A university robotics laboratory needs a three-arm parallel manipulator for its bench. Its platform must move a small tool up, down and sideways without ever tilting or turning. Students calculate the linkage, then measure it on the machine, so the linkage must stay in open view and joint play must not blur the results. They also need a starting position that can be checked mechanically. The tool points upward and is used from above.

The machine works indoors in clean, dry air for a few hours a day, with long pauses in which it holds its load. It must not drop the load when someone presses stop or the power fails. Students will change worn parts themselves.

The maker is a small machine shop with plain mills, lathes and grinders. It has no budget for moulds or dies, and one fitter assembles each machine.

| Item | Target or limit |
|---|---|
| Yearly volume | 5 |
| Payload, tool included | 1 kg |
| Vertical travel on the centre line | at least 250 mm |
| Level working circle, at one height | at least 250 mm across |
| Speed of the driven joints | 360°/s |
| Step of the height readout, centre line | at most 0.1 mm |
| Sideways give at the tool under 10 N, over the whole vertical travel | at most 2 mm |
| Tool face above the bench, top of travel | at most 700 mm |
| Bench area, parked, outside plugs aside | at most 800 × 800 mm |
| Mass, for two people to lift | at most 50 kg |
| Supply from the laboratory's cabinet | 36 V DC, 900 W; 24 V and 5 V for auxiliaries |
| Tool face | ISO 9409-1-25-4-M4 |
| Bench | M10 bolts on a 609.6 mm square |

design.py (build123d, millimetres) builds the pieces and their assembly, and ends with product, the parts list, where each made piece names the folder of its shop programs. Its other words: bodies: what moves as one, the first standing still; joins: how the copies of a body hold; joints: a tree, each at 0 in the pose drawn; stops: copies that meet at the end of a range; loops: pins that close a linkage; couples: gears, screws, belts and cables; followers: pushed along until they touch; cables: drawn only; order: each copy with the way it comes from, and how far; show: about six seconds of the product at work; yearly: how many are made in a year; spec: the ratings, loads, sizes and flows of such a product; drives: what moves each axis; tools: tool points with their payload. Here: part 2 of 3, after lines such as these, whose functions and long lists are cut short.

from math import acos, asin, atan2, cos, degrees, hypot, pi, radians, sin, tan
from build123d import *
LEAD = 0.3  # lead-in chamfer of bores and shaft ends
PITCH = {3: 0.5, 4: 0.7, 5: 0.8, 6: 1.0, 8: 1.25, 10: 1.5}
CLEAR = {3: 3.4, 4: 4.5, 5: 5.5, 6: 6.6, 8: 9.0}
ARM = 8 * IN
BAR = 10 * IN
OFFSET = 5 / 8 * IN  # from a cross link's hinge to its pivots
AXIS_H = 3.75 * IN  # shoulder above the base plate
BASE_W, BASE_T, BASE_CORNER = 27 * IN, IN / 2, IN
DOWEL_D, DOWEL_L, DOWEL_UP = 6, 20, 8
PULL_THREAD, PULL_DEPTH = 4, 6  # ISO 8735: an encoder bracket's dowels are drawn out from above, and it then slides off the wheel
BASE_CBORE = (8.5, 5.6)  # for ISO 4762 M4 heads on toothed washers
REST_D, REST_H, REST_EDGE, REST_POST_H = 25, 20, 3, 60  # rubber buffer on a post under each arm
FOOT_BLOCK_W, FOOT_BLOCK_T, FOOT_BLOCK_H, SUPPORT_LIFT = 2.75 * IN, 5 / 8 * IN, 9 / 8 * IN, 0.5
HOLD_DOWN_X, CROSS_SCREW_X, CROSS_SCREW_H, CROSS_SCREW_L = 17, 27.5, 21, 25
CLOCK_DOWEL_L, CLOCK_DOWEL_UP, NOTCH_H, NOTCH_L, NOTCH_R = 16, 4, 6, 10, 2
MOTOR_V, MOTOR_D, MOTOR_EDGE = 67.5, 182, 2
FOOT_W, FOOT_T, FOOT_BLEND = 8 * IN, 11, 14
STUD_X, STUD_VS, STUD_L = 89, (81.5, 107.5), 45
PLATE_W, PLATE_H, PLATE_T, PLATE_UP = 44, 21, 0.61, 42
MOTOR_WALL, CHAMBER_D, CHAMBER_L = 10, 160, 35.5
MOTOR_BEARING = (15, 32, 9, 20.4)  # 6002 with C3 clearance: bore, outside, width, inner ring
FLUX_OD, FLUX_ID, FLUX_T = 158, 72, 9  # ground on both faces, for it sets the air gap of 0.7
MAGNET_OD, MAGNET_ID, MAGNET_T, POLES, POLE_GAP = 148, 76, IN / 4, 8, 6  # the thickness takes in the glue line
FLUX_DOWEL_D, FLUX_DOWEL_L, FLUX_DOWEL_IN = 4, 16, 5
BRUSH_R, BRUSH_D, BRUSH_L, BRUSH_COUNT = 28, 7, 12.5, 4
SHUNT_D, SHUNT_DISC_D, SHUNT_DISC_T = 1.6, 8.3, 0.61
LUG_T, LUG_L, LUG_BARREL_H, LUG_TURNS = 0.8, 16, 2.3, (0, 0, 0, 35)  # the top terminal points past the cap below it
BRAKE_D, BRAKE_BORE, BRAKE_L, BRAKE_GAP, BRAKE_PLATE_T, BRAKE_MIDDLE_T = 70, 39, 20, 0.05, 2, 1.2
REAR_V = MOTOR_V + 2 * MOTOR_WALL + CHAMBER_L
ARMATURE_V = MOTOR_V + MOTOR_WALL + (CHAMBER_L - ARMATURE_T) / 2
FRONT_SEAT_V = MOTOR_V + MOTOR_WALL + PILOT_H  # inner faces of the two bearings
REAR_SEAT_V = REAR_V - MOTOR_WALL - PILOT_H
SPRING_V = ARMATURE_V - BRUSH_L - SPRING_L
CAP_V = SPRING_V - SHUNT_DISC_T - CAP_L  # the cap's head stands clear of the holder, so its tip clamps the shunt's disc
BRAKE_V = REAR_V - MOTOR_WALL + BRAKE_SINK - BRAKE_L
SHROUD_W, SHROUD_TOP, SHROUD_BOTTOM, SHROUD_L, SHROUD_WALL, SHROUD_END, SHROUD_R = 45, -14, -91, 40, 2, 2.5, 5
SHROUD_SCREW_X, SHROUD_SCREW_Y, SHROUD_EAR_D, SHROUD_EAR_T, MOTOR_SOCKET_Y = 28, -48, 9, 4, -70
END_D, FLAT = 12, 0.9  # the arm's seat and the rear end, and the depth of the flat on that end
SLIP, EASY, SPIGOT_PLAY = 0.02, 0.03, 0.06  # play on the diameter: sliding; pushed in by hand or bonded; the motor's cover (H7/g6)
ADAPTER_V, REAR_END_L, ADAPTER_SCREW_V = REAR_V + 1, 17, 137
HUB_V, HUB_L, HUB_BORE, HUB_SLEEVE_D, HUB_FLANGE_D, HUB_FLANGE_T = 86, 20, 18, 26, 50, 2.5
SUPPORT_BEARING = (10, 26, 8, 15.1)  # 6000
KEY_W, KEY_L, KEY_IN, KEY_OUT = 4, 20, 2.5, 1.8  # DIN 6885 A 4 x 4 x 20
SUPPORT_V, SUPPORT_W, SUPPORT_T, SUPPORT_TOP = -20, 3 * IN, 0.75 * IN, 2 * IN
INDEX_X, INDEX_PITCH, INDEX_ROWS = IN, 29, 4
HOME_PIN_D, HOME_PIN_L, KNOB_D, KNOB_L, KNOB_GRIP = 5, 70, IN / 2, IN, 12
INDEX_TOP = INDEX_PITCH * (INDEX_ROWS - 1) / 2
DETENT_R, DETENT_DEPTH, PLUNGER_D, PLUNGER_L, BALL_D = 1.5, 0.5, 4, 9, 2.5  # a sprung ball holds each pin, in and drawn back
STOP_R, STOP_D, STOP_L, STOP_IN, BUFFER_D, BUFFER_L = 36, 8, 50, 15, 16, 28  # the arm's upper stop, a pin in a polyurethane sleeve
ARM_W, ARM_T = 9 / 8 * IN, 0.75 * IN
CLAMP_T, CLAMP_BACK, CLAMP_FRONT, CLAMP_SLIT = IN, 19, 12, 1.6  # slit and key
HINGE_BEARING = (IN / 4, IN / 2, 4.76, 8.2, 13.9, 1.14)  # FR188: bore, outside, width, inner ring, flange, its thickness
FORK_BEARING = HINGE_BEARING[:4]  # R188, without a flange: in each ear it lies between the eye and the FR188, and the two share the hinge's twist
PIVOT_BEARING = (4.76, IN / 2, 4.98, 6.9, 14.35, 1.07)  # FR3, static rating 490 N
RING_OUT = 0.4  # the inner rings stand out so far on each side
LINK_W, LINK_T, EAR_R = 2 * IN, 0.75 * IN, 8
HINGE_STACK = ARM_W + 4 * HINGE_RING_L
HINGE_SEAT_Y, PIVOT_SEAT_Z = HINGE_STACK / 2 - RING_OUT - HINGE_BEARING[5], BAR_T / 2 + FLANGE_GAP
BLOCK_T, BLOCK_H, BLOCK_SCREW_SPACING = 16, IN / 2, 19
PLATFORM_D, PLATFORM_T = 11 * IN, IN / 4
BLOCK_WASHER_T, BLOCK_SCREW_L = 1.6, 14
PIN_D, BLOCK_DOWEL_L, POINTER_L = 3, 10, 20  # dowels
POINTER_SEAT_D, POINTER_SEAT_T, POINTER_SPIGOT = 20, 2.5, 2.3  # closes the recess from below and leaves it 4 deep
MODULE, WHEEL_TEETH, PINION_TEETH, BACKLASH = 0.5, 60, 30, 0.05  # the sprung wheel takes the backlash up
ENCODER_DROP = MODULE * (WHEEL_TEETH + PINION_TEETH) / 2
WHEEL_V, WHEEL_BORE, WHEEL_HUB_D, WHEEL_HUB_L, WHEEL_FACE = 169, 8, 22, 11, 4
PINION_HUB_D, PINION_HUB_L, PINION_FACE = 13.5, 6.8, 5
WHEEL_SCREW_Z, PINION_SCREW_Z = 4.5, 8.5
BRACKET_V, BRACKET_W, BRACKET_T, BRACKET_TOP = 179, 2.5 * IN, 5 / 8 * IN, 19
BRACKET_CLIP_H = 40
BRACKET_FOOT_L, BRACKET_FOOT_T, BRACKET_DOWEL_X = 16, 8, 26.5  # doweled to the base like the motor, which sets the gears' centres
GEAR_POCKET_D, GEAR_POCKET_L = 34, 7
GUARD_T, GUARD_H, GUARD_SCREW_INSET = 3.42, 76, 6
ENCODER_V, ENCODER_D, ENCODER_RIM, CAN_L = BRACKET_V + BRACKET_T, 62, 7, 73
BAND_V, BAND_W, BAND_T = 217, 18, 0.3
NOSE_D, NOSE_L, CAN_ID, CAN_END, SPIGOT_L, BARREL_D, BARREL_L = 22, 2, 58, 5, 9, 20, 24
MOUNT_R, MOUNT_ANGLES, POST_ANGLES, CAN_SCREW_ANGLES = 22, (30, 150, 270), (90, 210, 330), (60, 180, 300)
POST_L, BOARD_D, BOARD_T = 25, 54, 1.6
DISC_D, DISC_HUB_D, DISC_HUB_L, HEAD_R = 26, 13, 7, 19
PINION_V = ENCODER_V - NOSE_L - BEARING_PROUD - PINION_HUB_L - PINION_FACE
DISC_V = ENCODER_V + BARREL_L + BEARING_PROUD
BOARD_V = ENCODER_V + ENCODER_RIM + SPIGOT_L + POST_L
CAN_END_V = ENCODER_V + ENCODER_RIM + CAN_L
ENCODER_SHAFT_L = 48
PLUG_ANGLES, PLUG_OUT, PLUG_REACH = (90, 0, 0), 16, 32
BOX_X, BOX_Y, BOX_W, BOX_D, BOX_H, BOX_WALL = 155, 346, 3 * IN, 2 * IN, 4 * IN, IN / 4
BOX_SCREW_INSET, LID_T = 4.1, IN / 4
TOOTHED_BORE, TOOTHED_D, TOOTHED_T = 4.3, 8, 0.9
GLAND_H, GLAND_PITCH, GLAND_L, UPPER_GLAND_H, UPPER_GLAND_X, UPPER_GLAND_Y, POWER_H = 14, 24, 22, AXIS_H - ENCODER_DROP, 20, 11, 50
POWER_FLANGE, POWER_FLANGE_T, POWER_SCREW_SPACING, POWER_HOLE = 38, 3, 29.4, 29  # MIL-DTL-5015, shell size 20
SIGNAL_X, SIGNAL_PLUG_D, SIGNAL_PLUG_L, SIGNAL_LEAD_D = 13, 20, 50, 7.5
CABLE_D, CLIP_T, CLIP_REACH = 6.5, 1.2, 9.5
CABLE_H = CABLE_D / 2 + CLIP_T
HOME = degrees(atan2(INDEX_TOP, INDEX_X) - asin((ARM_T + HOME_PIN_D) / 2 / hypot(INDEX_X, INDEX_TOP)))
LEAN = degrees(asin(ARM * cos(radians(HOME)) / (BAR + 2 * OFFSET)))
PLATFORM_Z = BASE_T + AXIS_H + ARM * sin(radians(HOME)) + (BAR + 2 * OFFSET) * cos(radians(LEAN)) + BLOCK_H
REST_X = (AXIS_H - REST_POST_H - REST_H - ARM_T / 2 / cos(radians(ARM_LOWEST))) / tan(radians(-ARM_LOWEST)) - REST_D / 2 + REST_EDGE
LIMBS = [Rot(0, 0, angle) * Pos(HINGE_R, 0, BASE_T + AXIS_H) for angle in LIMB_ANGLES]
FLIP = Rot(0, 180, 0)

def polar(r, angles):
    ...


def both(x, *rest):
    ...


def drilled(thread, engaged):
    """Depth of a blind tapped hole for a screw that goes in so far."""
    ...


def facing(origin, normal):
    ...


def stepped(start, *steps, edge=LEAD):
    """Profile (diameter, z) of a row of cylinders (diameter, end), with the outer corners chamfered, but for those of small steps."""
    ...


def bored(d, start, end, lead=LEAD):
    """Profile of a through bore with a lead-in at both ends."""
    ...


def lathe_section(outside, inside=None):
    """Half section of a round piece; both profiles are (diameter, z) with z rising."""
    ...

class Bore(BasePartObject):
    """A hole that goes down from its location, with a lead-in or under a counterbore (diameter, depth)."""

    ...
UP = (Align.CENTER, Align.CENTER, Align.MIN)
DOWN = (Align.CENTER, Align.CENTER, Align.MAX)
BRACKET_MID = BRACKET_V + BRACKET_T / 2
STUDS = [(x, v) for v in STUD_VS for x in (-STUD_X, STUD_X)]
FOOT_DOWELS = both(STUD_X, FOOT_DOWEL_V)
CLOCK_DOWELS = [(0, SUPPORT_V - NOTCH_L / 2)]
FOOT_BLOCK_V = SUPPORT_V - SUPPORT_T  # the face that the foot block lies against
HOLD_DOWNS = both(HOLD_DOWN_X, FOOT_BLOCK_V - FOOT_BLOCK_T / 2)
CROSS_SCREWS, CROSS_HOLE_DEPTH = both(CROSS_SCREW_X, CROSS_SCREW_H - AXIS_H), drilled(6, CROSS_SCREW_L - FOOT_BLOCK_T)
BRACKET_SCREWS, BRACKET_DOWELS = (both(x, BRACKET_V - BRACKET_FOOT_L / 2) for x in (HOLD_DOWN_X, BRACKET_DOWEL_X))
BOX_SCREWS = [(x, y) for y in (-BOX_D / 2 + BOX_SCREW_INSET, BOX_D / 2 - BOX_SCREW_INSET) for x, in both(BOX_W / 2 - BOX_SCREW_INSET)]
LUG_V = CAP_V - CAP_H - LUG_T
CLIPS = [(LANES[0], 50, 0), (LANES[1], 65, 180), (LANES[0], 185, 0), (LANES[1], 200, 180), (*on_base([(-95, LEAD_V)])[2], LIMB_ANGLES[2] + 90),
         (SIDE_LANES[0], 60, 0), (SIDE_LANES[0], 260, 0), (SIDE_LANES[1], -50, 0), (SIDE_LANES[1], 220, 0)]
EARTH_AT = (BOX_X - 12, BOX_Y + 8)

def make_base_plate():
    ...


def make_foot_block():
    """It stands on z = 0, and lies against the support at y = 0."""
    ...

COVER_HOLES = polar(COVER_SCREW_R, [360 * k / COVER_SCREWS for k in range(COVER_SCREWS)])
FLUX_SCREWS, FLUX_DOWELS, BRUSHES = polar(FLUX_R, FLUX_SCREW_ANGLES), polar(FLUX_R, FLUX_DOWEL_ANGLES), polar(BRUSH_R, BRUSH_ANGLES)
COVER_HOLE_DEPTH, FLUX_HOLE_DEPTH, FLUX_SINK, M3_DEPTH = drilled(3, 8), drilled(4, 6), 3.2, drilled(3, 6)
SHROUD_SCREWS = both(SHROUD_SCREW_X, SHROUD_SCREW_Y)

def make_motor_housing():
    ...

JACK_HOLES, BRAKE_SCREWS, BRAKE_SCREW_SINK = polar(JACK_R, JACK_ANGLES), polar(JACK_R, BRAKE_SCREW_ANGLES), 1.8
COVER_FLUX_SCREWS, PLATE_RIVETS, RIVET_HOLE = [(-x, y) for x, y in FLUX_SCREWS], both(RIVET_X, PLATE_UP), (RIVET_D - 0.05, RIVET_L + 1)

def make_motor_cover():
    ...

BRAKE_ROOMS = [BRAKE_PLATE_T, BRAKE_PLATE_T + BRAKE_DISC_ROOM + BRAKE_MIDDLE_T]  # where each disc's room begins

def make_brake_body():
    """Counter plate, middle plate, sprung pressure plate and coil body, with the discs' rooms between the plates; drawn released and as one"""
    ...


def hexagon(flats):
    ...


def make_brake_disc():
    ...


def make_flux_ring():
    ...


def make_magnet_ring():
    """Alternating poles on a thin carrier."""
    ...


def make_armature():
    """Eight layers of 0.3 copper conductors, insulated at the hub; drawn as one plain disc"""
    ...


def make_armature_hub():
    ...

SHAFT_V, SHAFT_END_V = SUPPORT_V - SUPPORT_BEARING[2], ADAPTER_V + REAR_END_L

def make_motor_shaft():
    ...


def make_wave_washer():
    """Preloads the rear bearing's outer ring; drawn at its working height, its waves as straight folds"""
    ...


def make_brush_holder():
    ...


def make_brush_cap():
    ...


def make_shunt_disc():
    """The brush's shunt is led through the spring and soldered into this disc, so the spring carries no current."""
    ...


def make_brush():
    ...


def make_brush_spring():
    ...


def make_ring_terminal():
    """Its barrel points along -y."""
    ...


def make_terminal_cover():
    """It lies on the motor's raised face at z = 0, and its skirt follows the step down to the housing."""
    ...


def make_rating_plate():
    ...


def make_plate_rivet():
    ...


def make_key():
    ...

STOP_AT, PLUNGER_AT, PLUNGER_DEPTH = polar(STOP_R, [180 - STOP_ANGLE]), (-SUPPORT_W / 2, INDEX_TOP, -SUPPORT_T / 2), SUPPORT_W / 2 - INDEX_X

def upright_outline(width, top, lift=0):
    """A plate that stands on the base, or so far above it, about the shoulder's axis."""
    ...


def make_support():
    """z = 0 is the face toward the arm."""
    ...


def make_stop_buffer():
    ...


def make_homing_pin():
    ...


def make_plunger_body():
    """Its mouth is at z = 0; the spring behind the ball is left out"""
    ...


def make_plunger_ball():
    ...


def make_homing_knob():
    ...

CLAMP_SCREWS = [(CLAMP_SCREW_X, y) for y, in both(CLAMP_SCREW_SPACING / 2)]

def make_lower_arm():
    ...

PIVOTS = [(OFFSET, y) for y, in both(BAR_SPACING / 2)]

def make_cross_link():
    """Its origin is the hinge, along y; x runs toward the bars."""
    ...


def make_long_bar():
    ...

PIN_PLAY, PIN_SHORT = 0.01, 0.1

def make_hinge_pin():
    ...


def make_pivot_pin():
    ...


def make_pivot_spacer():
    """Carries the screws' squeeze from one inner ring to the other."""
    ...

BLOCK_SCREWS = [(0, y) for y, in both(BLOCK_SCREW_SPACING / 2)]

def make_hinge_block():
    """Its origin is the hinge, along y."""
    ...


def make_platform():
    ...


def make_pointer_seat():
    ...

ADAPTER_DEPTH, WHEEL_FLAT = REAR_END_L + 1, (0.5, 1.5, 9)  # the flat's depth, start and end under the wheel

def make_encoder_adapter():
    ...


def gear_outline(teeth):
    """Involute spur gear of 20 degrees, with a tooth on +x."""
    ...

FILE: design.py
def make_encoder_wheel():
    """A split gear whose halves are wound up by a tooth, and pinned so until it is in mesh and before the guard goes on; drawn as one"""
    with BuildPart() as wheel:
        extrude(Pos(0, 0, WHEEL_HUB_L) * gear_outline(WHEEL_TEETH), WHEEL_FACE)
        Cylinder(WHEEL_HUB_D / 2, WHEEL_HUB_L, align=UP)
        with Locations(FLIP):
            Bore(WHEEL_BORE, WHEEL_HUB_L + WHEEL_FACE, LEAD)
        with Locations(facing((0, WHEEL_HUB_D / 2, WHEEL_SCREW_Z), (0, 1, 0))):
            Bore(4, WHEEL_HUB_D / 2)
    return wheel.part


def make_encoder_pinion():
    with BuildPart() as pinion:
        extrude(gear_outline(PINION_TEETH), PINION_FACE)
        Cylinder(PINION_HUB_D / 2, PINION_FACE + PINION_HUB_L, align=UP)
        with Locations((0, 0, PINION_FACE + PINION_HUB_L)):
            Bore(HINGE_BEARING[0], PINION_FACE + PINION_HUB_L, LEAD)
        with Locations(facing((0, PINION_HUB_D / 2, PINION_SCREW_Z), (0, 1, 0))):
            Bore(3, PINION_HUB_D / 2)
    return pinion.part


MOUNT_HOLES, POST_HOLES = polar(MOUNT_R, MOUNT_ANGLES), polar(MOUNT_R, POST_ANGLES)
BRACKET_MOUNTS, MOUNT_CBORE = [(x, y - ENCODER_DROP) for x, y in MOUNT_HOLES], (6.5, 5.5)
GUARD_X = BRACKET_W / 2 - GUARD_SCREW_INSET
GUARD_SCREWS = [(-GUARD_X, BRACKET_TOP - GUARD_SCREW_INSET), *both(GUARD_X, BRACKET_TOP - GUARD_H + GUARD_SCREW_INSET)]
CLIP_HOLE_DEPTH = drilled(4, 6)


def make_encoder_bracket():
    """z = 0 is the face toward the motor; the gears run in its pocket."""
    with BuildPart() as bracket:
        extrude(upright_outline(BRACKET_W, BRACKET_TOP), BRACKET_T)
        extrude(upright_outline(BRACKET_W, BRACKET_FOOT_T - AXIS_H), -BRACKET_FOOT_L)
        with Locations((0, -ENCODER_DROP, BRACKET_T)):
            Bore(NOSE_D, BRACKET_T, LEAD)
        with Locations(FLIP):
            Bore(GEAR_POCKET_D, GEAR_POCKET_L)
            with Locations(*BRACKET_MOUNTS):
                Bore(CLEAR[3], BRACKET_T, counterbore=MOUNT_CBORE)
        with Locations(*GUARD_SCREWS):
            Hole(CLEAR[3] / 2)
        for d, holes in ((CLEAR[6], BRACKET_SCREWS), (DOWEL_D + SLIP, BRACKET_DOWELS)):
            with Locations(*[facing((x, -AXIS_H, v - BRACKET_V), (0, -1, 0)) for x, v in holes]):
                Bore(d, BRACKET_FOOT_T, LEAD)
        with Locations(facing((-BRACKET_W / 2, BRACKET_CLIP_H - AXIS_H, BRACKET_T / 2), (-1, 0, 0))):
            Bore(4, CLIP_HOLE_DEPTH)
    return bracket.part


def guard_outline():
    """Open to one side, so that it slides over the wheel's hub once the gears are in mesh."""
    with BuildSketch() as outline:
        with Locations((0, BRACKET_TOP - GUARD_H / 2)):
            RectangleRounded(BRACKET_W, GUARD_H, 2)
        with Locations((BRACKET_W / 2, 0)):
            SlotCenterToCenter(BRACKET_W, WHEEL_HUB_D + 1, mode=Mode.SUBTRACT)
    return outline.sketch


def make_gear_guard():
    with BuildPart() as guard:
        extrude(guard_outline(), GUARD_T)
        with Locations(*GUARD_SCREWS):
            Hole(3 / 2)
    return guard.part


# The flange's z = 0 lies on the bracket.
FLANGE_OUTSIDE = stepped(-NOSE_L, (NOSE_D - EASY, 0), (ENCODER_D, ENCODER_RIM), (CAN_ID - 0.1, ENCODER_RIM + SPIGOT_L), (BARREL_D, BARREL_L))
FLANGE_INSIDE = bored(HINGE_BEARING[1] + EASY, -NOSE_L, BARREL_L, 0.2)
CAN_SCREW_Z, CAN_SCREWS = SPIGOT_L / 2, polar(1, CAN_SCREW_ANGLES)


def make_encoder_flange():
    with BuildPart() as flange:
        revolve(lathe_section(FLANGE_OUTSIDE, FLANGE_INSIDE), Axis.Z)
        with Locations(*[Pos(x, y) * FLIP for x, y in MOUNT_HOLES], *[Pos(x, y, ENCODER_RIM + SPIGOT_L) for x, y in POST_HOLES]):
            Bore(3, M3_DEPTH)
        with Locations(*[facing((x * CAN_ID / 2, y * CAN_ID / 2, ENCODER_RIM + CAN_SCREW_Z), (x, y, 0)) for x, y in CAN_SCREWS]):
            Bore(3, M3_DEPTH)
    return flange.part


ENCODER_SHAFT_OUTSIDE = stepped(0, (HINGE_BEARING[0] - PIN_PLAY, ENCODER_SHAFT_L))
PINION_FLAT = (0.5, PINION_SCREW_Z + 2.5)  # depth and length


def make_encoder_shaft():
    with BuildPart() as shaft:
        revolve(lathe_section(ENCODER_SHAFT_OUTSIDE), Axis.Z)
        with Locations((0, HINGE_BEARING[0] - PINION_FLAT[0], 0)):
            Box(HINGE_BEARING[0], HINGE_BEARING[0], PINION_FLAT[1], align=UP, mode=Mode.SUBTRACT)
    return shaft.part


SOCKET_THREAD = 12  # M12 x 1.5, as on the cable glands
CAN_OUTSIDE = [(ENCODER_D, 0), (ENCODER_D, CAN_L - 1.5), (ENCODER_D - 3, CAN_L)]
CAN_INSIDE = [(CAN_ID + 2 * LEAD, 0), (CAN_ID, LEAD), (CAN_ID, CAN_L - CAN_END), (SOCKET_THREAD, CAN_L - CAN_END), (SOCKET_THREAD, CAN_L)]


def make_encoder_can():
    with BuildPart() as can:
        revolve(lathe_section(CAN_OUTSIDE, CAN_INSIDE), Axis.Z)
        with Locations(*[facing((x * ENCODER_D / 2, y * ENCODER_D / 2, CAN_SCREW_Z), (x, y, 0)) for x, y in CAN_SCREWS]):
            Bore(CLEAR[3], ENCODER_D - CAN_ID)
    return can.part


def make_type_band():
    """Self-adhesive aluminium type plate, wrapped over the top and outer side of the can."""
    with BuildPart() as band:
        with BuildSketch(Plane.XZ):
            with Locations((ENCODER_D / 2, 0)):
                Rectangle(BAND_T, BAND_W, align=(Align.MIN, Align.MIN))
        revolve(axis=Axis.Z, revolution_arc=180)
    return band.part


def make_encoder_board():
    with BuildPart() as board:
        Cylinder(BOARD_D / 2, BOARD_T, align=UP)
        with Locations(*POST_HOLES):
            Hole(3.2 / 2)
    return board.part


def make_code_wheel():
    with BuildPart() as wheel:
        Cylinder(DISC_HUB_D / 2, DISC_HUB_L + 1.5, align=UP)
        with Locations((0, 0, DISC_HUB_L)):
            Cylinder(DISC_D / 2, 0.3, align=UP)
        Hole(HINGE_BEARING[0] / 2)
        with Locations(facing((0, DISC_HUB_D / 2, DISC_HUB_L / 2), (0, 1, 0))):
            Bore(3, DISC_HUB_D / 2)
    return wheel.part


def make_read_head():
    """It hangs under the board at z = 0, with the code wheel in its slot."""
    with BuildPart() as head:
        with Locations((0, 8.5 - HEAD_R, 0)):
            Box(15, 14, 13, align=(Align.CENTER, Align.MIN, Align.MAX))
        with Locations((0, DISC_D / 2 + 1 - HEAD_R, DISC_V + DISC_HUB_L + 0.15 - BOARD_V)):
            Box(15, DISC_D, 1.8, align=(Align.CENTER, Align.MAX, Align.CENTER), mode=Mode.SUBTRACT)
    return head.part


def make_post(d, flats, length, stud, depth):
    """Hexagon spacer, with its stud below z = 0."""
    with BuildPart() as post:
        extrude(hexagon(flats), length)
        Cylinder(d / 2, stud, align=DOWN)
        with Locations((0, 0, length)):
            Bore(d, depth)
    return post.part


# ---------------------------------------------------------------- junction box, plugs and clips

# Each port: where it is on the box, and the way it faces.
MOTOR_PORTS = [((x, -BOX_D / 2, GLAND_H), (0, -1, 0)) for x in (GLAND_PITCH, -GLAND_PITCH, 0)]
ENCODER_PORTS = [*(((-BOX_W / 2, y, UPPER_GLAND_H), (-1, 0, 0)) for y, in both(UPPER_GLAND_Y)), ((UPPER_GLAND_X, -BOX_D / 2, UPPER_GLAND_H), (0, -1, 0))]
POWER_PORT, SIGNAL_THREAD = ((0, BOX_D / 2, POWER_H), (0, 1, 0)), 16
POWER_SCREWS = [at for y, in both(POWER_SCREW_SPACING / 2) for at in both(POWER_SCREW_SPACING / 2, y)]
BOX_HOLE_DEPTH = drilled(4, 8)


def box_outline():
    with BuildSketch() as outline:
        Rectangle(BOX_W, BOX_D)
    return outline.sketch


def make_junction_box():
    with BuildPart() as box:
        extrude(box_outline(), BOX_H)
        Box(BOX_W - 2 * BOX_WALL, BOX_D - 2 * BOX_WALL, BOX_H, align=UP, mode=Mode.SUBTRACT)
        with Locations(Pos(0, 0, BOX_H), FLIP), Locations(*BOX_SCREWS):
            Bore(4, BOX_HOLE_DEPTH)
        for d, ports in ((SOCKET_THREAD, MOTOR_PORTS + ENCODER_PORTS), (POWER_HOLE, [POWER_PORT])):
            with Locations(*[facing(*port) for port in ports]):
                Bore(d, BOX_WALL)
        with Locations(facing(*POWER_PORT)), Locations(*POWER_SCREWS):
            Bore(3, BOX_WALL)
    return box.part


def make_box_lid():
    with BuildPart() as lid:
        extrude(box_outline(), LID_T)
        with Locations(*BOX_SCREWS):
            Hole(CLEAR[4] / 2)
        with Locations((SIGNAL_X, 0)):
            Hole(SIGNAL_THREAD / 2)
    return lid.part


def make_gland():
    with BuildPart() as gland:
        with BuildSketch():
            RegularPolygon(7.5, 6, major_radius=False)
        extrude(amount=3.5)
        with BuildSketch(Plane.XY.offset(5.5)):
            RegularPolygon(7.5, 6, major_radius=False)
        extrude(amount=8)
        revolve(lathe_section([(SOCKET_THREAD, -8), (SOCKET_THREAD, 13.5), (15, 13.5), (15, 17), (11, GLAND_L)]), Axis.Z)
        Hole(CABLE_D / 2 + 0.1)
    return gland.part


def make_socket(thread, flats, nose_d, nose_l):
    """Keyed round panel socket; its thread points to -z."""
    with BuildPart() as socket:
        with BuildSketch():
            RegularPolygon(flats / 2, 6, major_radius=False)
        extrude(amount=3)
        Cylinder(thread / 2, 8, align=DOWN)
        Cylinder(nose_d / 2, 3 + nose_l, align=UP)
        with Locations((0, 0, 3 + nose_l)):
            Bore(nose_d - 3, nose_l - 1)
        with Locations((0, nose_d / 2 - 1.7, 3)):
            Box(1.5, 1.5, nose_l, align=UP)
    return socket.part


def make_power_socket():
    """Keyed flange socket; it takes its crimped contacts outside the box, and is screwed on without being turned."""
    with BuildPart() as socket:
        with BuildSketch():
            RectangleRounded(POWER_FLANGE, POWER_FLANGE, 4)
            with Locations(*POWER_SCREWS):
                Circle(3.2 / 2, mode=Mode.SUBTRACT)
        extrude(amount=POWER_FLANGE_T)
        revolve(lathe_section(stepped(-8, (POWER_HOLE - 0.4, 0), (31.8, 22))), Axis.Z)
        with Locations((0, 0, 22)):
            Bore(27, 17)
        with Locations((0, 13.5, 5)):
            Box(2.5, 3, 17, align=UP)
    return socket.part


def make_angled_plug():
    """Angled M12 plug, z = 0 at its coupling nut; the cable leaves along -y."""
    with BuildPart() as plug:
        revolve(lathe_section(stepped(0, (14.5, 9), (13, PLUG_OUT + 6.5), edge=0.8)), Axis.Z)
        with BuildSketch(Plane.XZ):
            with Locations((0, PLUG_OUT)):
                Circle(5)
        extrude(amount=PLUG_REACH)
        with Locations(FLIP):
            Bore(12, 8.5)
    return plug.part


def make_signal_plug():
    with BuildPart() as plug:
        revolve(lathe_section(stepped(0, (SIGNAL_PLUG_D + 1, 14), (SIGNAL_PLUG_D, SIGNAL_PLUG_L), edge=1.2)), Axis.Z)
        with Locations(FLIP):
            Bore(SIGNAL_THREAD, 8.5)
    return plug.part


def make_cable_clip():
    """P-clip round a cable along y, with its tab toward +x."""
    with BuildPart() as clip:
        with BuildSketch(Plane.XZ):
            with Locations((0, CABLE_H)):
                Circle(CABLE_H)
            Rectangle(CLIP_REACH + 5, 2 * CLIP_T, align=(Align.MIN, Align.MIN))
            with Locations((0, CABLE_H)):
                Circle(CABLE_D / 2 + 0.05, mode=Mode.SUBTRACT)
        extrude(amount=5, both=True)
        with Locations((CLIP_REACH, 0)):
            Hole(4.3 / 2)
    return clip.part


def make_arm_rest():
    with BuildPart() as rest:
        Cylinder(REST_D / 2, REST_H, align=UP)
        fillet(rest.edges().sort_by(Axis.Z)[-1], REST_EDGE)
        Cylinder(6 / 2, 10, align=DOWN)
    return rest.part


# ---------------------------------------------------------------- standard parts


def key_socket(flats, z):
    return Pos(0, 0, z) * hexagon(flats)


def shank(d, length):
    return [(0.77 * d, -length), (d, 0.12 * d - length)]


def make_cap_screw(d, length):
    head, flats = {3: (5.5, 2.5), 4: (7, 3), 5: (8.5, 4), 6: (10, 5)}[d]
    with BuildPart() as screw:
        revolve(lathe_section([*shank(d, length), (d, 0), (head, 0), (head, 0.9 * d), (0.9 * head, d)]), Axis.Z)
        extrude(key_socket(flats, d), -0.55 * d, mode=Mode.SUBTRACT)
    return screw.part


def make_button_screw(d, length):
    head, height, flats = {3: (5.7, 1.65, 2), 4: (7.6, 2.2, 2.5)}[d]
    with BuildPart() as screw:
        revolve(lathe_section([*shank(d, length), (d, 0), (head, 0), (head, 0.15 * height), (0.9 * head, 0.4 * height), (0.7 * head, 0.75 * height), (0.44 * head, height)]), Axis.Z)
        extrude(key_socket(flats, height), -0.65 * height, mode=Mode.SUBTRACT)
    return screw.part


def make_flanged_screw(d, length):
    """ISO 7380-2, M3."""
    with BuildPart() as screw:
        revolve(lathe_section([*shank(d, length), (d, 0), (6.9, 0), (6.9, 0.5), (5.2, 0.7), (4.2, 1.3), (2.6, 1.65)]), Axis.Z)
        extrude(key_socket(2, 1.65), -1.05, mode=Mode.SUBTRACT)
    return screw.part


def make_countersunk_screw(d, length):
    with BuildPart() as screw:
        revolve(lathe_section([*shank(d, length), (d, -0.62 * d), (2.24 * d, 0)]), Axis.Z)
        extrude(key_socket({3: 2, 4: 2.5}[d], 0), -0.44 * d, mode=Mode.SUBTRACT)
    return screw.part


def make_set_screw(d, length):
    with BuildPart() as screw:
        revolve(lathe_section([*shank(d, length), (d, 0)]), Axis.Z)
        extrude(key_socket(d / 2, 0), -0.39 * length, mode=Mode.SUBTRACT)
    return screw.part


def make_stud():
    with BuildPart() as stud:
        revolve(lathe_section([(6.8, -STUD_L), (8, 0.6 - STUD_L), (8, 0)]), Axis.Z)
    return stud.part


def make_nut(d, flats, height):
    with BuildPart() as nut:
        extrude(hexagon(flats), height)
        revolve(lathe_section([(flats, 0), (1.16 * flats, 0.06 * flats), (1.16 * flats, height - 0.06 * flats), (flats, height)]), Axis.Z, mode=Mode.INTERSECT)
        Hole(d / 2)
    return nut.part


def make_washer(bore, outside, thickness):
    with BuildPart() as washer:
        Cylinder(outside / 2, thickness, align=UP)
        Hole(bore / 2)
    return washer.part


def make_dowel(d, length):
    with BuildPart() as dowel:
        revolve(lathe_section(stepped(0, (d, length), edge=d / 10)), Axis.Z)
    return dowel.part


def make_pull_dowel():
    with BuildPart() as dowel:
        revolve(lathe_section(stepped(0, (DOWEL_D, DOWEL_L), edge=DOWEL_D / 10)), Axis.Z)
        with Locations((0, 0, DOWEL_L)):
            Bore(PULL_THREAD, drilled(PULL_THREAD, PULL_DEPTH))
    return dowel.part


def make_toothed_washer():
    """DIN 6798 J; drawn as tightened, its teeth as slits"""
    with BuildPart() as washer:
        Cylinder(TOOTHED_D / 2, TOOTHED_T, align=UP)
        Hole(TOOTHED_BORE / 2)
        with PolarLocations(TOOTHED_BORE / 2, 8):
            Box(2, 0.4, TOOTHED_T, align=UP, mode=Mode.SUBTRACT)
    return washer.part


def make_inner_ring(bore, outside, width, ring):
    """Bearings are drawn as their two rings, without balls and shields"""
    return make_washer(bore, ring, width)


def make_outer_ring(bore, outside, width, ring):
    with BuildPart() as outer:
        revolve(lathe_section(stepped(0, (outside, width)), [(ring + 0.3, 0), (ring + 0.3, width)]), Axis.Z)
    return outer.part


def make_fork_outer_ring(bore, outside, width, ring):
    with BuildPart() as outer:
        revolve(lathe_section(stepped(RING_OUT, (outside, RING_OUT + width)), [(ring + 0.2, RING_OUT), (ring + 0.2, RING_OUT + width)]), Axis.Z)
    return outer.part


def make_fork_inner_ring(bore, outside, width, ring):
    """z = 0 is the face that lies on the eye."""
    return make_washer(bore, ring, width + 2 * RING_OUT)


def make_flanged_inner_ring(bore, outside, width, ring, flange, flange_t):
    """z = 0 is the face that the flange lies on."""
    with BuildPart() as inner:
        with Locations((0, 0, flange_t + RING_OUT)):
            Cylinder(ring / 2, width + 2 * RING_OUT, align=DOWN)
        Hole(bore / 2)
    return inner.part


def make_flanged_outer_ring(bore, outside, width, ring, flange, flange_t):
    with BuildPart() as outer:
        revolve(lathe_section([*stepped(flange_t - width, (outside, 0))[:2], (outside, 0), (flange, 0), (flange, flange_t)], [(ring + 0.2, flange_t - width), (ring + 0.2, flange_t)]), Axis.Z)
    return outer.part


# ---------------------------------------------------------------- places within a limb


def axial(v, drop=0):
    """z along the motor's axis, y up, x toward the middle of the robot."""
    return Location(Plane((0, v, -drop), x_dir=(-1, 0, 0), z_dir=(0, 1, 0)))


def rotor(v):
    """The same, turned with the arm, which points along y."""
    return axial(v) * Rot(0, 0, 90 - HOME)


def encoder_rotor(v):
    """A gap of the pinion faces a tooth of the wheel."""
    return axial(v, ENCODER_DROP) * Rot(0, 0, 90 + 180 / PINION_TEETH + (180 + HOME) * WHEEL_TEETH / PINION_TEETH)


def at_each(place, points):
    return [place * Pos(*p) for p in points]


def limbs(piece, *places):
    return [limb * place * piece for limb in LIMBS for place in places]


RADIAL = Rot(-90, 0, 0)  # turns z onto y
SHOULDER = Rot(0, -HOME, 0)
ELBOW = SHOULDER * Pos(ARM, 0, 0) * Rot(0, HOME - 90 - LEAN, 0)
WRIST = ELBOW * Pos(BAR + 2 * OFFSET, 0, 0) * Rot(0, 0, 180)
BLOCK = Pos(WRIST.position)
FLOOR = Pos(0, 0, -AXIS_H)
BOX = Pos(BOX_X, BOX_Y, BASE_T)
WALLS = [axial(MOTOR_V + MOTOR_WALL), axial(REAR_V - MOTOR_WALL) * FLIP]
BARS = at_each(ELBOW, PIVOTS)
BAR_ENDS = [bar * Pos(x, 0, 0) for x in (0, BAR) for bar in BARS]
HINGES = [link * RADIAL for link in (ELBOW, WRIST)]
HINGE_SEATS = [hinge * side * Pos(0, 0, HINGE_SEAT_Y) for hinge in HINGES for side in (Location(), FLIP)]
FORK_SEATS = [hinge * side * Pos(0, 0, ARM_W / 2) for hinge in HINGES for side in (Location(), FLIP)]
PIVOT_SEATS = [end * side * Pos(0, 0, PIVOT_SEAT_Z) for end in BAR_ENDS for side in (Location(), FLIP)]
MOTOR_SEATS = [axial(FRONT_SEAT_V - MOTOR_BEARING[2]), axial(REAR_SEAT_V)]
ENCODER = axial(ENCODER_V, ENCODER_DROP)
ENCODER_SEATS = [ENCODER * Pos(0, 0, -NOSE_L) * FLIP, ENCODER * Pos(0, 0, BARREL_L)]
BOARD = axial(BOARD_V, ENCODER_DROP)
PLUGS = [limb * axial(CAN_END_V + 3, ENCODER_DROP) * Rot(0, 0, angle) for limb, angle in zip(LIMBS, PLUG_ANGLES)]
LUGS = [lug * Rot(0, 0, turn) for lug, turn in zip(at_each(axial(LUG_V), BRUSHES), LUG_TURNS)]
EARTH_SEAT = Pos(*EARTH_AT, BASE_T)
EARTH_LUG = EARTH_SEAT * Pos(0, 0, TOOTHED_T) * Rot(0, 0, 90)
BOX_SEATS = [seat * FLIP for seat in at_each(BOX * Pos(0, 0, BASE_CBORE[1] - BASE_T), BOX_SCREWS)]
LID_SEATS = at_each(BOX * Pos(0, 0, BOX_H + LID_T), BOX_SCREWS)
BRACKET_CLIP = LIMBS[2] * Pos(BRACKET_W / 2, BRACKET_MID, BRACKET_CLIP_H + CLIP_REACH - AXIS_H) * Rot(0, 90, 0)
CLIP_PLACES = [*(Pos(x, y, BASE_T) * Rot(0, 0, a) for x, y, a in CLIPS), BRACKET_CLIP]
SIGNAL = BOX * Pos(SIGNAL_X, 0, BOX_H + LID_T)
HOME_PIN = Pos(INDEX_X, 0, INDEX_TOP) * axial(SUPPORT_V - SUPPORT_T)
PLUNGER = Pos(INDEX_X, SUPPORT_V - SUPPORT_T / 2, INDEX_TOP) * Rot(0, 90, 0)  # z runs outward from the homing pin's axis
STOP = axial(0) * Pos(*STOP_AT[0])
MOTOR_SOCKET = axial(MOTOR_V - SHROUD_L) * Pos(0, MOTOR_SOCKET_Y) * FLIP
MOTOR_PLUG = MOTOR_SOCKET * Pos(0, 0, 3) * Rot(0, 0, -90)
POWER = BOX * facing(*POWER_PORT).location

if __name__ == "__main__":
    dowel, m4_button, m3_button = make_dowel(DOWEL_D, DOWEL_L), make_button_screw(4, 8), make_button_screw(3, 8)
    hinge_inner, hinge_outer = make_flanged_inner_ring(*HINGE_BEARING), make_flanged_outer_ring(*HINGE_BEARING)
    clip, gland, lug, m4_cap = make_cable_clip(), make_gland(), make_ring_terminal(), make_cap_screw(4, 16)
    angled_plug, m12_socket, toothed_washer = make_angled_plug(), make_socket(SOCKET_THREAD, 17, 12, 8), make_toothed_washer()
    assembly = Compound(children=[
        Location() * make_base_plate(),  # Base plate-1
        *limbs(make_stud(), *at_each(FLOOR * Pos(0, 0, STUD_L - 12), STUDS)),  # Motor stud
        *limbs(make_washer(8.4, 16, 1.6), *at_each(FLOOR * Pos(0, 0, FOOT_T), STUDS)),  # Motor washer
        *limbs(make_nut(8, 13, 6.8), *at_each(FLOOR * Pos(0, 0, FOOT_T + 1.6), STUDS)),  # Motor nut
        *limbs(dowel, *at_each(FLOOR * Pos(0, 0, DOWEL_UP - DOWEL_L), FOOT_DOWELS)),  # Base dowel
        *limbs(make_pull_dowel(), *at_each(FLOOR * Pos(0, 0, DOWEL_UP - DOWEL_L), BRACKET_DOWELS)),  # Bracket dowel

        *limbs(make_dowel(DOWEL_D, CLOCK_DOWEL_L), *at_each(FLOOR * Pos(0, 0, CLOCK_DOWEL_UP - CLOCK_DOWEL_L), CLOCK_DOWELS)),  # Support dowel
        *limbs(make_foot_block(), FLOOR * Pos(0, FOOT_BLOCK_V)),  # Foot block
        *limbs(make_cap_screw(6, 40), *at_each(FLOOR * Pos(0, 0, FOOT_BLOCK_H), HOLD_DOWNS)),  # Base screw
        *limbs(make_cap_screw(6, CROSS_SCREW_L), *[p * FLIP for p in at_each(axial(FOOT_BLOCK_V - FOOT_BLOCK_T), CROSS_SCREWS)]),  # Cross screw
        *limbs(make_post(6, 10, REST_POST_H, 12, 14), FLOOR * Pos(REST_X, 0, 0)),  # Rest post
        *limbs(make_arm_rest(), FLOOR * Pos(REST_X, 0, REST_POST_H)),  # Arm rest
        *limbs(make_motor_housing(), axial(MOTOR_V)),  # Motor housing
        *limbs(make_motor_cover(), axial(REAR_SEAT_V)),  # Motor cover
        *limbs(make_button_screw(3, 12), *at_each(axial(REAR_V), COVER_HOLES)),  # Cover screw
        *limbs(make_rating_plate(), axial(REAR_V) * Pos(0, PLATE_UP)),  # Rating plate
        *limbs(make_plate_rivet(), *at_each(axial(REAR_V + PLATE_T), PLATE_RIVETS)),  # Plate rivet
        *limbs(make_brake_body(), axial(BRAKE_V)),  # Brake body
        *limbs(make_brake_disc(), *[rotor(BRAKE_V + z + BRAKE_GAP) for z in BRAKE_ROOMS]),  # Brake disc
        *limbs(make_countersunk_screw(3, 10), *at_each(axial(REAR_V - BRAKE_SCREW_SINK + (2.24 * 3 - CLEAR[3]) / 2), BRAKE_SCREWS)),  # Brake screw
        *limbs(make_flux_ring(), *WALLS),  # Flux ring
        *limbs(make_dowel(FLUX_DOWEL_D, FLUX_DOWEL_L), *[p for wall in WALLS for p in at_each(wall * Pos(0, 0, -FLUX_DOWEL_IN), FLUX_DOWELS)]),  # Flux dowel
        *limbs(make_countersunk_screw(4, 14), *[p for wall in WALLS for p in at_each(wall * Pos(0, 0, FLUX_T - FLUX_SINK + (2.24 * 4 - CLEAR[4]) / 2), FLUX_SCREWS)]),  # Flux screw
        *limbs(make_magnet_ring(), *[wall * Pos(0, 0, FLUX_T) for wall in WALLS]),  # Magnet ring
        *limbs(make_armature(), rotor(ARMATURE_V)),  # Armature
        *limbs(make_armature_hub(), rotor(HUB_V)),  # Armature hub
        *limbs(make_motor_shaft(), rotor(0)),  # Motor shaft
        *limbs(make_inner_ring(*MOTOR_BEARING), *MOTOR_SEATS),  # Motor bearing inner
        *limbs(make_outer_ring(*MOTOR_BEARING), *MOTOR_SEATS),  # Motor bearing outer
        *limbs(make_wave_washer(), axial(REAR_SEAT_V + MOTOR_BEARING[2])),  # Wave washer
        *limbs(make_brush_holder(), *at_each(axial(MOTOR_V), BRUSHES)),  # Brush holder
        *limbs(make_brush(), *at_each(axial(ARMATURE_V - BRUSH_L), BRUSHES)),  # Brush
        *limbs(make_brush_spring(), *at_each(axial(SPRING_V), BRUSHES)),  # Brush spring
        *limbs(make_shunt_disc(), *at_each(axial(SPRING_V - SHUNT_DISC_T), BRUSHES)),  # Shunt disc
        *limbs(make_brush_cap(), *at_each(axial(CAP_V), BRUSHES)),  # Brush cap
        *limbs(lug, *LUGS),  # Ring terminal
        *limbs(m4_button, *[p * FLIP for p in LUGS]),  # Terminal screw
        *limbs(make_terminal_cover(), axial(MOTOR_V)),  # Terminal cover
        *limbs(make_button_screw(3, 10), *[p * FLIP for p in at_each(axial(MOTOR_V - SHROUD_EAR_T), SHROUD_SCREWS)]),  # Terminal cover screw
        *limbs(m12_socket, MOTOR_SOCKET),  # Motor socket
        *limbs(make_nut(SOCKET_THREAD, 15, 3), MOTOR_SOCKET * Pos(0, 0, -SHROUD_END) * FLIP),  # Socket nut
        *limbs(angled_plug, MOTOR_PLUG),  # Motor plug
        *limbs(make_key(), rotor(0) * RADIAL * Pos(0, 0, END_D / 2 - KEY_IN) * Rot(0, 0, 90)),  # Key
        *limbs(make_support(), axial(SUPPORT_V)),  # Support
        *limbs(make_inner_ring(*SUPPORT_BEARING), axial(SHAFT_V)),  # Support bearing inner
        *limbs(make_outer_ring(*SUPPORT_BEARING), axial(SHAFT_V)),  # Support bearing outer
        *limbs(make_homing_knob(), HOME_PIN),  # Homing knob
        *limbs(make_homing_pin(), HOME_PIN * Pos(0, 0, -KNOB_GRIP)),  # Homing pin
        *limbs(make_plunger_body(), PLUNGER * Pos(0, 0, HOME_PIN_D / 2 + 0.1)),  # Plunger body
        *limbs(make_plunger_ball(), PLUNGER * Pos(0, 0, (HOME_PIN_D + BALL_D) / 2 - DETENT_DEPTH)),  # Plunger ball
        *limbs(make_dowel(STOP_D, STOP_L), STOP * Pos(0, 0, SUPPORT_V - STOP_IN)),  # Stop pin
        *limbs(make_stop_buffer(), STOP * Pos(0, 0, -BUFFER_L / 2)),  # Stop buffer
        *limbs(make_lower_arm(), SHOULDER),  # Lower arm
        *limbs(make_cap_screw(6, 25), *[p * FLIP for p in at_each(SHOULDER * Pos(0, 0, -CLAMP_T / 2), CLAMP_SCREWS)]),  # Clamp screw
        *limbs(make_cross_link(), ELBOW, WRIST),  # Cross link
        *limbs(make_hinge_pin(), *HINGES),  # Hinge pin
        *limbs(make_fork_inner_ring(*FORK_BEARING), *FORK_SEATS),  # Fork bearing inner
        *limbs(make_fork_outer_ring(*FORK_BEARING), *FORK_SEATS),  # Fork bearing outer
        *limbs(hinge_inner, *HINGE_SEATS),  # Hinge bearing inner
        *limbs(hinge_outer, *HINGE_SEATS),  # Hinge bearing outer
        *limbs(m4_button, *[hinge * side * Pos(0, 0, HINGE_STACK / 2) for hinge in HINGES for side in (Location(), FLIP)]),  # Hinge screw
        *limbs(make_long_bar(), *BARS),  # Long bar
        *limbs(make_pivot_pin(), *BAR_ENDS),  # Pivot pin
        *limbs(make_pivot_spacer(), *BAR_ENDS),  # Pivot spacer
        *limbs(make_flanged_inner_ring(*PIVOT_BEARING), *PIVOT_SEATS),  # Pivot bearing inner
        *limbs(make_flanged_outer_ring(*PIVOT_BEARING), *PIVOT_SEATS),  # Pivot bearing outer
        *limbs(make_flanged_screw(3, 6), *[end * side * Pos(0, 0, LINK_T / 2) for end in BAR_ENDS for side in (Location(), FLIP)]),  # Pivot screw
        Pos(0, 0, PLATFORM_Z) * make_platform(),  # Platform-1
        Pos(0, 0, PLATFORM_Z) * make_pointer_seat(),  # Pointer seat-1
        Pos(0, 0, PLATFORM_Z + POINTER_SPIGOT - POINTER_L) * make_dowel(PIN_D, POINTER_L),  # Pointer-1
        *limbs(make_hinge_block(), BLOCK),  # Hinge block
        *limbs(make_dowel(PIN_D, BLOCK_DOWEL_L), BLOCK * Pos(0, 0, BLOCK_H + PLATFORM_T - BLOCK_DOWEL_L)),  # Block dowel
        *limbs(make_washer(5.3, 10, BLOCK_WASHER_T), *at_each(BLOCK * Pos(0, 0, BLOCK_H + PLATFORM_T), BLOCK_SCREWS)),  # Block washer
        *limbs(make_cap_screw(5, BLOCK_SCREW_L), *at_each(BLOCK * Pos(0, 0, BLOCK_H + PLATFORM_T + BLOCK_WASHER_T), BLOCK_SCREWS)),  # Block screw
        *limbs(make_encoder_adapter(), rotor(ADAPTER_V)),  # Encoder adapter
        *limbs(make_set_screw(5, 10), rotor(ADAPTER_SCREW_V) * RADIAL * Pos(0, 0, END_D / 2 - FLAT + 10)),  # Adapter set screw
        *limbs(make_encoder_wheel(), rotor(WHEEL_V)),  # Encoder wheel
        *limbs(make_set_screw(4, 6), rotor(WHEEL_V + WHEEL_SCREW_Z) * RADIAL * Pos(0, 0, WHEEL_BORE / 2 - WHEEL_FLAT[0] + 6)),  # Wheel set screw
        *limbs(make_encoder_pinion(), encoder_rotor(PINION_V)),  # Encoder pinion
        *limbs(make_set_screw(3, 4), encoder_rotor(PINION_V + PINION_SCREW_Z) * RADIAL * Pos(0, 0, HINGE_BEARING[0] / 2 - PINION_FLAT[0] + 4)),  # Pinion set screw
        *limbs(make_encoder_bracket(), axial(BRACKET_V)),  # Encoder bracket
        *limbs(make_cap_screw(6, 20), *at_each(FLOOR * Pos(0, 0, BRACKET_FOOT_T), BRACKET_SCREWS)),  # Bracket screw
        *limbs(make_gear_guard(), axial(BRACKET_V - GUARD_T)),  # Gear guard
        *limbs(make_button_screw(3, 20), *at_each(axial(ENCODER_V), GUARD_SCREWS)),  # Guard screw
        *limbs(make_cap_screw(3, 16), *[p * FLIP for p in at_each(axial(BRACKET_V + MOUNT_CBORE[1]), BRACKET_MOUNTS)]),  # Encoder screw
        *limbs(make_encoder_flange(), ENCODER),  # Encoder flange
        *limbs(hinge_inner, *ENCODER_SEATS),  # Encoder bearing inner
        *limbs(hinge_outer, *ENCODER_SEATS),  # Encoder bearing outer
        *limbs(make_encoder_shaft(), encoder_rotor(PINION_V)),  # Encoder shaft
        *limbs(make_code_wheel(), encoder_rotor(DISC_V)),  # Code wheel
        *limbs(make_set_screw(3, 3), encoder_rotor(DISC_V + DISC_HUB_L / 2) * RADIAL * Pos(0, 0, (HINGE_BEARING[0] - PIN_PLAY) / 2 + 3)),  # Code wheel set screw
        *limbs(make_post(3, 5.5, POST_L, 6, 8), *at_each(BOARD * Pos(0, 0, -POST_L), POST_HOLES)),  # Board post
        *limbs(make_encoder_board(), BOARD),  # Encoder board
        *limbs(make_read_head(), BOARD * Rot(0, 0, 180) * Pos(0, HEAD_R)),  # Read head
        *limbs(m3_button, *at_each(BOARD * Pos(0, 0, BOARD_T), POST_HOLES)),  # Board screw
        *limbs(make_encoder_can(), ENCODER * Pos(0, 0, ENCODER_RIM)),  # Encoder can
        *limbs(m3_button, *[ENCODER * Rot(0, 0, a - 90) * Pos(0, ENCODER_D / 2, ENCODER_RIM + CAN_SCREW_Z) * RADIAL for a in CAN_SCREW_ANGLES]),  # Can screw
        *limbs(make_type_band(), axial(BAND_V, ENCODER_DROP) * Rot(0, 0, 70)),  # Type band
        *limbs(m12_socket, axial(CAN_END_V, ENCODER_DROP)),  # Encoder socket
        *[place * angled_plug for place in PLUGS],  # Encoder plug
        BOX * make_junction_box(),  # Junction box-1
        BOX * Pos(0, 0, BOX_H) * make_box_lid(),  # Box lid-1
        *[seat * toothed_washer for seat in (*BOX_SEATS, *LID_SEATS, EARTH_SEAT)],  # Earth washer
        *[seat * Pos(0, 0, TOOTHED_T) * m4_cap for seat in BOX_SEATS],  # Box screw
        *[seat * Pos(0, 0, TOOTHED_T) * make_cap_screw(4, 14) for seat in LID_SEATS],  # Lid screw
        *[BOX * facing(*port).location * gland for port in MOTOR_PORTS + ENCODER_PORTS],  # Cable gland
        POWER * make_power_socket(),  # Power socket-1
        *[place * m3_button for place in at_each(POWER * Pos(0, 0, POWER_FLANGE_T), POWER_SCREWS)],  # Socket screw
        SIGNAL * make_socket(SIGNAL_THREAD, 20, SIGNAL_THREAD, 8),  # Signal socket-1
        SIGNAL * Pos(0, 0, 3) * make_signal_plug(),  # Signal plug-1
        EARTH_LUG * lug,  # Earth terminal-1
        EARTH_LUG * Pos(0, 0, LUG_T) * m4_button,  # Earth screw-1
        *[place * clip for place in CLIP_PLACES],  # Cable clip
        *[place * Pos(CLIP_REACH, 0, 2 * CLIP_T) * m4_button for place in CLIP_PLACES],  # Clip screw
    ])

# ---------------------------------------------------------------- product

LIMB_NUMBERS = (1, 2, 3)
BLUE, WHITE, BLACK, BRIGHT = "#0a6490 anodised aluminium", "#e2ded8 paint", "#141416 anodised aluminium", "aluminium"
ALUMINIUM, STAINLESS = "aluminium 6061-T6", "stainless steel 303"
# Direct drive by a wave-wound disc between two magnet rings: 0.6 N m/A
# The payload asks 2.2 N m on the centre line and just under the rated torque at the edge of the workspace. Between the poles the flux rings carry 1.6 T.
GAP_TESLA, CONDUCTORS, RATED_AMPS, PEAK_AMPS, MOTOR_SPEED = 0.9, 760, 8, 16, 360
POLE_AREA = pi * (MAGNET_OD**2 - MAGNET_ID**2) / (4 * POLES) - POLE_GAP * (MAGNET_OD - MAGNET_ID) / 2
MOTOR_RATED, MOTOR_PEAK = (round(amps * POLES * CONDUCTORS * GAP_TESLA * POLE_AREA * 1e-6 / (4 * pi), 1) for amps in (RATED_AMPS, PEAK_AMPS))


def point(place, *at):
    return [round(c, 3) for c in (place * Pos(*at)).position] if at else [round(c, 3) for c in place.position]


def way(place, *along):
    return [round(c, 5) for c in (place * Pos(*along)).position - place.position]


def of(k, name, each=1, *which):
    """The copies of a piece in limb k, or some of them."""
    return [f"{name}-{(k - 1) * each + i}" for i in which or range(1, each + 1)]


def one(k, name, each=1, which=1):
    return of(k, name, each, which)[0]


def made(name, material, finish, **more):
    return {name: {"folder": name.lower().replace(" ", "_"), "material": material, "finish": finish, **more}}


def standard(designation, *names, **more):
    return {name: {"bought": designation, **more} for name in names}


def unit(designation, name, material, finish, grams, **more):
    return {name: {"bought": designation, "material": material, "finish": finish, "grams": grams, **more}}


def thread(male, d, pitch, start, end):
    return {"male": male, "d": d, "pitch": pitch, "from": [0, 0, start], "to": [0, 0, end]}


def set_screw_hole(d, hub, bore, z):
    return {"male": False, "d": d, "pitch": PITCH[d], "from": [0, hub / 2, z], "to": [0, bore / 2, z]}


def miniature_bearing(designation, name, inner_grams, outer_grams):
    return {**unit(designation, f"{name} inner", "stainless steel 420", "steel", inner_grams), **unit(designation, f"{name} outer", "stainless steel 420", "steel", outer_grams)}


DISC_MOTOR = "frameless disc servo motor 36 V 8 A 4.8 N m: two 8-pole magnet rings and ironless 156 mm armature"
BRAKE = "slim spring-applied twin-disc brake 24 V 12 W 12 N m, 70 x 20, for a hexagon hub of 34"
BALL_PLUNGER = "ball plunger M4 x 9 with hexagon socket, 8 to 14 N"
FR188 = "flanged ball bearing FR188ZZEE 6.35 x 12.7 x 4.76, extended inner ring"
R188 = "ball bearing R188ZZEE 6.35 x 12.7 x 4.76, extended inner ring, ABEC 5"
FR3 = "flanged ball bearing FR3ZZEE 4.76 x 12.7 x 4.98, extended inner ring"
M12_SOCKET_THREADS, M12_PLUG_THREADS = [thread(True, SOCKET_THREAD, 1.5, 0, -8), thread(True, 12, 1, 3, 11)], [thread(False, 12, 1, 0, 8.5)]
PIECES = {
    **made("Base plate", ALUMINIUM, BLACK), **made("Motor housing", ALUMINIUM, WHITE), **made("Motor cover", ALUMINIUM, WHITE),
    **made("Rating plate", "aluminium 5052-H32", "#45463f paint"), **made("Flux ring", "mild steel S235", "zinc steel"),
    **made("Armature hub", "alloy steel 42CrMo4", "steel"), **made("Motor shaft", "alloy steel 42CrMo4", "steel"),
    **made("Brush holder", "phenolic laminate", "black plastic"), **made("Brush spring", "stainless steel 304", "steel"),
    **made("Brush cap", "brass C360", "brass"), **made("Shunt disc", "brass C260", "brass"), **made("Terminal cover", "PA12", "black plastic"),
    **made("Support", ALUMINIUM, "#efe9df paint"), **made("Homing knob", STAINLESS, "steel"), **made("Homing pin", "alloy steel 42CrMo4", "steel"), **made("Lower arm", ALUMINIUM, BLUE),
    **made("Cross link", ALUMINIUM, BRIGHT), **made("Long bar", ALUMINIUM, BLUE), **made("Hinge pin", STAINLESS, "steel"), **made("Pivot pin", STAINLESS, "steel"),
    **made("Hinge block", ALUMINIUM, BLUE), **made("Platform", ALUMINIUM, BLUE), **made("Pointer seat", ALUMINIUM, BRIGHT),
    **made("Encoder adapter", STAINLESS, "polished stainless steel"), **made("Encoder pinion", STAINLESS, "steel"),
    **made("Encoder bracket", ALUMINIUM, BLACK), **made("Gear guard", "aluminium 5052-H32", BLACK), **made("Encoder flange", ALUMINIUM, BRIGHT),
    **made("Encoder shaft", STAINLESS, "steel"), **made("Encoder can", ALUMINIUM, BLACK), **made("Encoder board", "FR4", "green"),
    **made("Junction box", "aluminium 6063-T6", BLACK), **made("Box lid", ALUMINIUM, BLACK), **made("Foot block", ALUMINIUM, BLACK), **made("Pivot spacer", STAINLESS, "steel"),
    **unit("anti-backlash spur gear, module 0.5, 60 teeth, bore 8, on a set-screw hub", "Encoder wheel", STAINLESS, "steel", 48, threads=[set_screw_hole(4, WHEEL_HUB_D, WHEEL_BORE, WHEEL_SCREW_Z)]),
    **unit("flanged button head screw ISO 7380-2 M3 x 6", "Pivot screw", "bolt steel 23MnB4", "blackened steel", 0.5, threads=[thread(True, 3, PITCH[3], 0, -6)]),
    **unit("hardened dowel pin ISO 8734 8 x 50", "Stop pin", "bearing steel 100Cr6", "steel", 19.6), **unit("hardened dowel pin ISO 8734 3 x 20", "Pointer", "bearing steel 100Cr6", "steel", 1.1),
    **unit("pull dowel ISO 8735 6 x 20, tapped M4", "Bracket dowel", "bearing steel 100Cr6", "steel", 3.7, threads=[thread(False, PULL_THREAD, PITCH[PULL_THREAD], DOWEL_L, DOWEL_L - PULL_DEPTH)]),
    **unit("serrated lock washer DIN 6798 J 4.3", "Earth washer", "spring steel", "zinc steel", 0.15), **unit("thick washer 5.3 x 10 x 1.6", "Block washer", "steel", "zinc steel", 0.7),
    **unit("polyurethane buffer sleeve 16 x 8 x 28, 80 Shore A", "Stop buffer", "TPU", "black rubber", 5),
    **unit(BALL_PLUNGER, "Plunger body", "steel", "blackened steel", 0.6, threads=[thread(True, PLUNGER_D, PITCH[PLUNGER_D], 0, PLUNGER_L)]),
    **unit(BALL_PLUNGER, "Plunger ball", "bearing steel 100Cr6", "steel", 0.06),
    **unit(DISC_MOTOR, "Magnet ring", "neodymium magnet", "nickel", 535),
    **unit(DISC_MOTOR, "Armature", "copper", "copper", 360),
    **unit(BRAKE, "Brake body", "steel", "zinc steel", 330, threads=[{**thread(False, 3, PITCH[3], 0, 0), "from": [x, y, BRAKE_L], "to": [x, y, BRAKE_L - M3_DEPTH]} for x, y in BRAKE_SCREWS]),
    **unit(BRAKE, "Brake disc", "steel", "dark grey", 20),
    **unit("copper-graphite brush 7 x 12.5 with 20 mm shunt, 5 A steady", "Brush", "graphite", "dark grey", 2),
    **unit("round head drive screw 2 x 4", "Plate rivet", "steel", "nickel", 0.15),
    **unit("wave spring washer 31.6 x 26.5 x 0.3, free height 2.5", "Wave washer", "spring steel", "blackened steel", 0.6),
    **unit("ring terminal M4 for 0.5 to 1.5 mm2", "Ring terminal", "copper", "tin", 1), **unit("ring terminal M4 for 0.5 to 1.5 mm2", "Earth terminal", "copper", "tin", 1),
    **unit("parallel key DIN 6885 A 4 x 4 x 20", "Key", "steel C45", "steel", 2.4),
    **unit("rubber buffer 25 x 20 with stud M6 x 10", "Arm rest", "rubber NR", "black rubber", 18, threads=[thread(True, 6, 1, 0, -10)]),
    **unit("hexagon spacer M6 x 60, male and female", "Rest post", "steel", "blackened steel", 40, threads=[thread(True, 6, 1, 0, -12), thread(False, 6, 1, REST_POST_H, REST_POST_H - 14)]),
    **miniature_bearing(FR188, "Hinge bearing", 0.8, 1.8), **miniature_bearing(FR3, "Pivot bearing", 0.8, 2.2), **miniature_bearing(FR188, "Encoder bearing", 0.8, 1.8),
    **miniature_bearing(R188, "Fork bearing", 0.8, 1.6),
    **unit("optical code wheel 26 mm, 2500 lines with index, on a set-screw hub", "Code wheel", "aluminium", "aluminium", 2.5,
           threads=[set_screw_hole(3, DISC_HUB_D, HINGE_BEARING[0], DISC_HUB_L / 2)]),
    **unit("optical encoder read head, 3 channels, 5 V 0.15 W", "Read head", "PC", "black plastic", 3),
    **unit("hexagon spacer M3 x 25, male and female", "Board post", "brass", "brass", 5, threads=[thread(True, 3, 0.5, 0, -6), thread(False, 3, 0.5, POST_L, POST_L - 8)]),
    **unit("self-adhesive aluminium type plate 97 x 18", "Type band", "aluminium", "#c9ccc0 paint", 1.4),
    **unit("panel socket M12, 8-pole, A-coded", "Encoder socket", "brass", "nickel", 14, threads=M12_SOCKET_THREADS),
    **unit("angled screened plug M12, 8-pole, A-coded, moulded on its cable", "Encoder plug", "TPU", "black plastic", 16, threads=M12_PLUG_THREADS),
    **unit("panel socket M12, 5-pole, L-coded, 16 A", "Motor socket", "brass", "nickel", 14, threads=M12_SOCKET_THREADS),
    **unit("angled screened plug M12, 5-pole, L-coded, 16 A, moulded on its cable", "Motor plug", "TPU", "black plastic", 16, threads=M12_PLUG_THREADS),
    **unit("lock nut M12 x 1.5", "Socket nut", "brass", "nickel", 2.4, threads=[thread(False, SOCKET_THREAD, 1.5, 0, 3)]),
    **unit("flange socket MIL-DTL-5015, shell size 20, 14 crimp contacts, 22 A", "Power socket", "aluminium", "nickel", 45),
    **unit("panel socket M16, 24-pole", "Signal socket", "zinc", "nickel", 18, threads=[thread(True, SIGNAL_THREAD, 1.5, 0, -8), thread(True, SIGNAL_THREAD, 0.75, 3, 11)]),
    **unit("cable plug M16, 24-pole, metal shell with screen clamp", "Signal plug", "zinc", "black paint", 40, threads=[thread(False, SIGNAL_THREAD, 0.75, 0, 8.5)]),
    **unit("P-clip for 6.5 mm cable", "Cable clip", "PA6", "black plastic", 0.6),
    **unit("EMC cable gland M12 x 1.5 with screen contact, for 3 to 7 mm", "Cable gland", "brass", "nickel", 16, threads=[thread(True, SOCKET_THREAD, 1.5, 0, -8)]),
    **standard("BEARING 6002", "Motor bearing inner", "Motor bearing outer"), **standard("BEARING 6000", "Support bearing inner", "Support bearing outer"),
    **standard("ROD M8x45", "Motor stud"), **standard("ISO7089 M8", "Motor washer"), **standard("ISO4032 M8", "Motor nut"),
    **standard("ISO2338 6x20", "Base dowel"), **standard("ISO2338 6x16", "Support dowel"), **standard("ISO2338 4x16", "Flux dowel"), **standard("ISO2338 3x10", "Block dowel"),
    **standard("ISO4762 M6x40", "Base screw", finish="blackened steel"), **standard("ISO4762 M6x25", "Cross screw", "Clamp screw", finish="blackened steel"),
    **standard("ISO4762 M6x20", "Bracket screw", finish="blackened steel"), **standard("ISO4762 M5x14", "Block screw", finish="zinc steel"), **standard("ISO10642 M3x10", "Brake screw"),
    **standard("ISO4762 M4x16", "Box screw", finish="zinc steel"), **standard("ISO4762 M4x14", "Lid screw", finish="zinc steel"),
    **standard("ISO4762 M3x16", "Encoder screw"), **standard("ISO10642 M4x14", "Flux screw"),
    **standard("ISO7380 M4x8", "Terminal screw", "Earth screw", finish="zinc steel"), **standard("ISO7380 M4x8", "Hinge screw", "Clip screw"), **standard("ISO7380 M3x12", "Cover screw"),
    **standard("ISO7380 M3x8", "Board screw", "Can screw", "Socket screw", finish="blackened steel"),
    **standard("ISO7380 M3x10", "Terminal cover screw", finish="blackened steel"), **standard("ISO7380 M3x20", "Guard screw", finish="blackened steel"),
    **standard("ISO4026 M5x10", "Adapter set screw"), **standard("ISO4026 M4x6", "Wheel set screw"),
    **standard("ISO4026 M3x4", "Pinion set screw"), **standard("ISO4026 M3x3", "Code wheel set screw"),
}
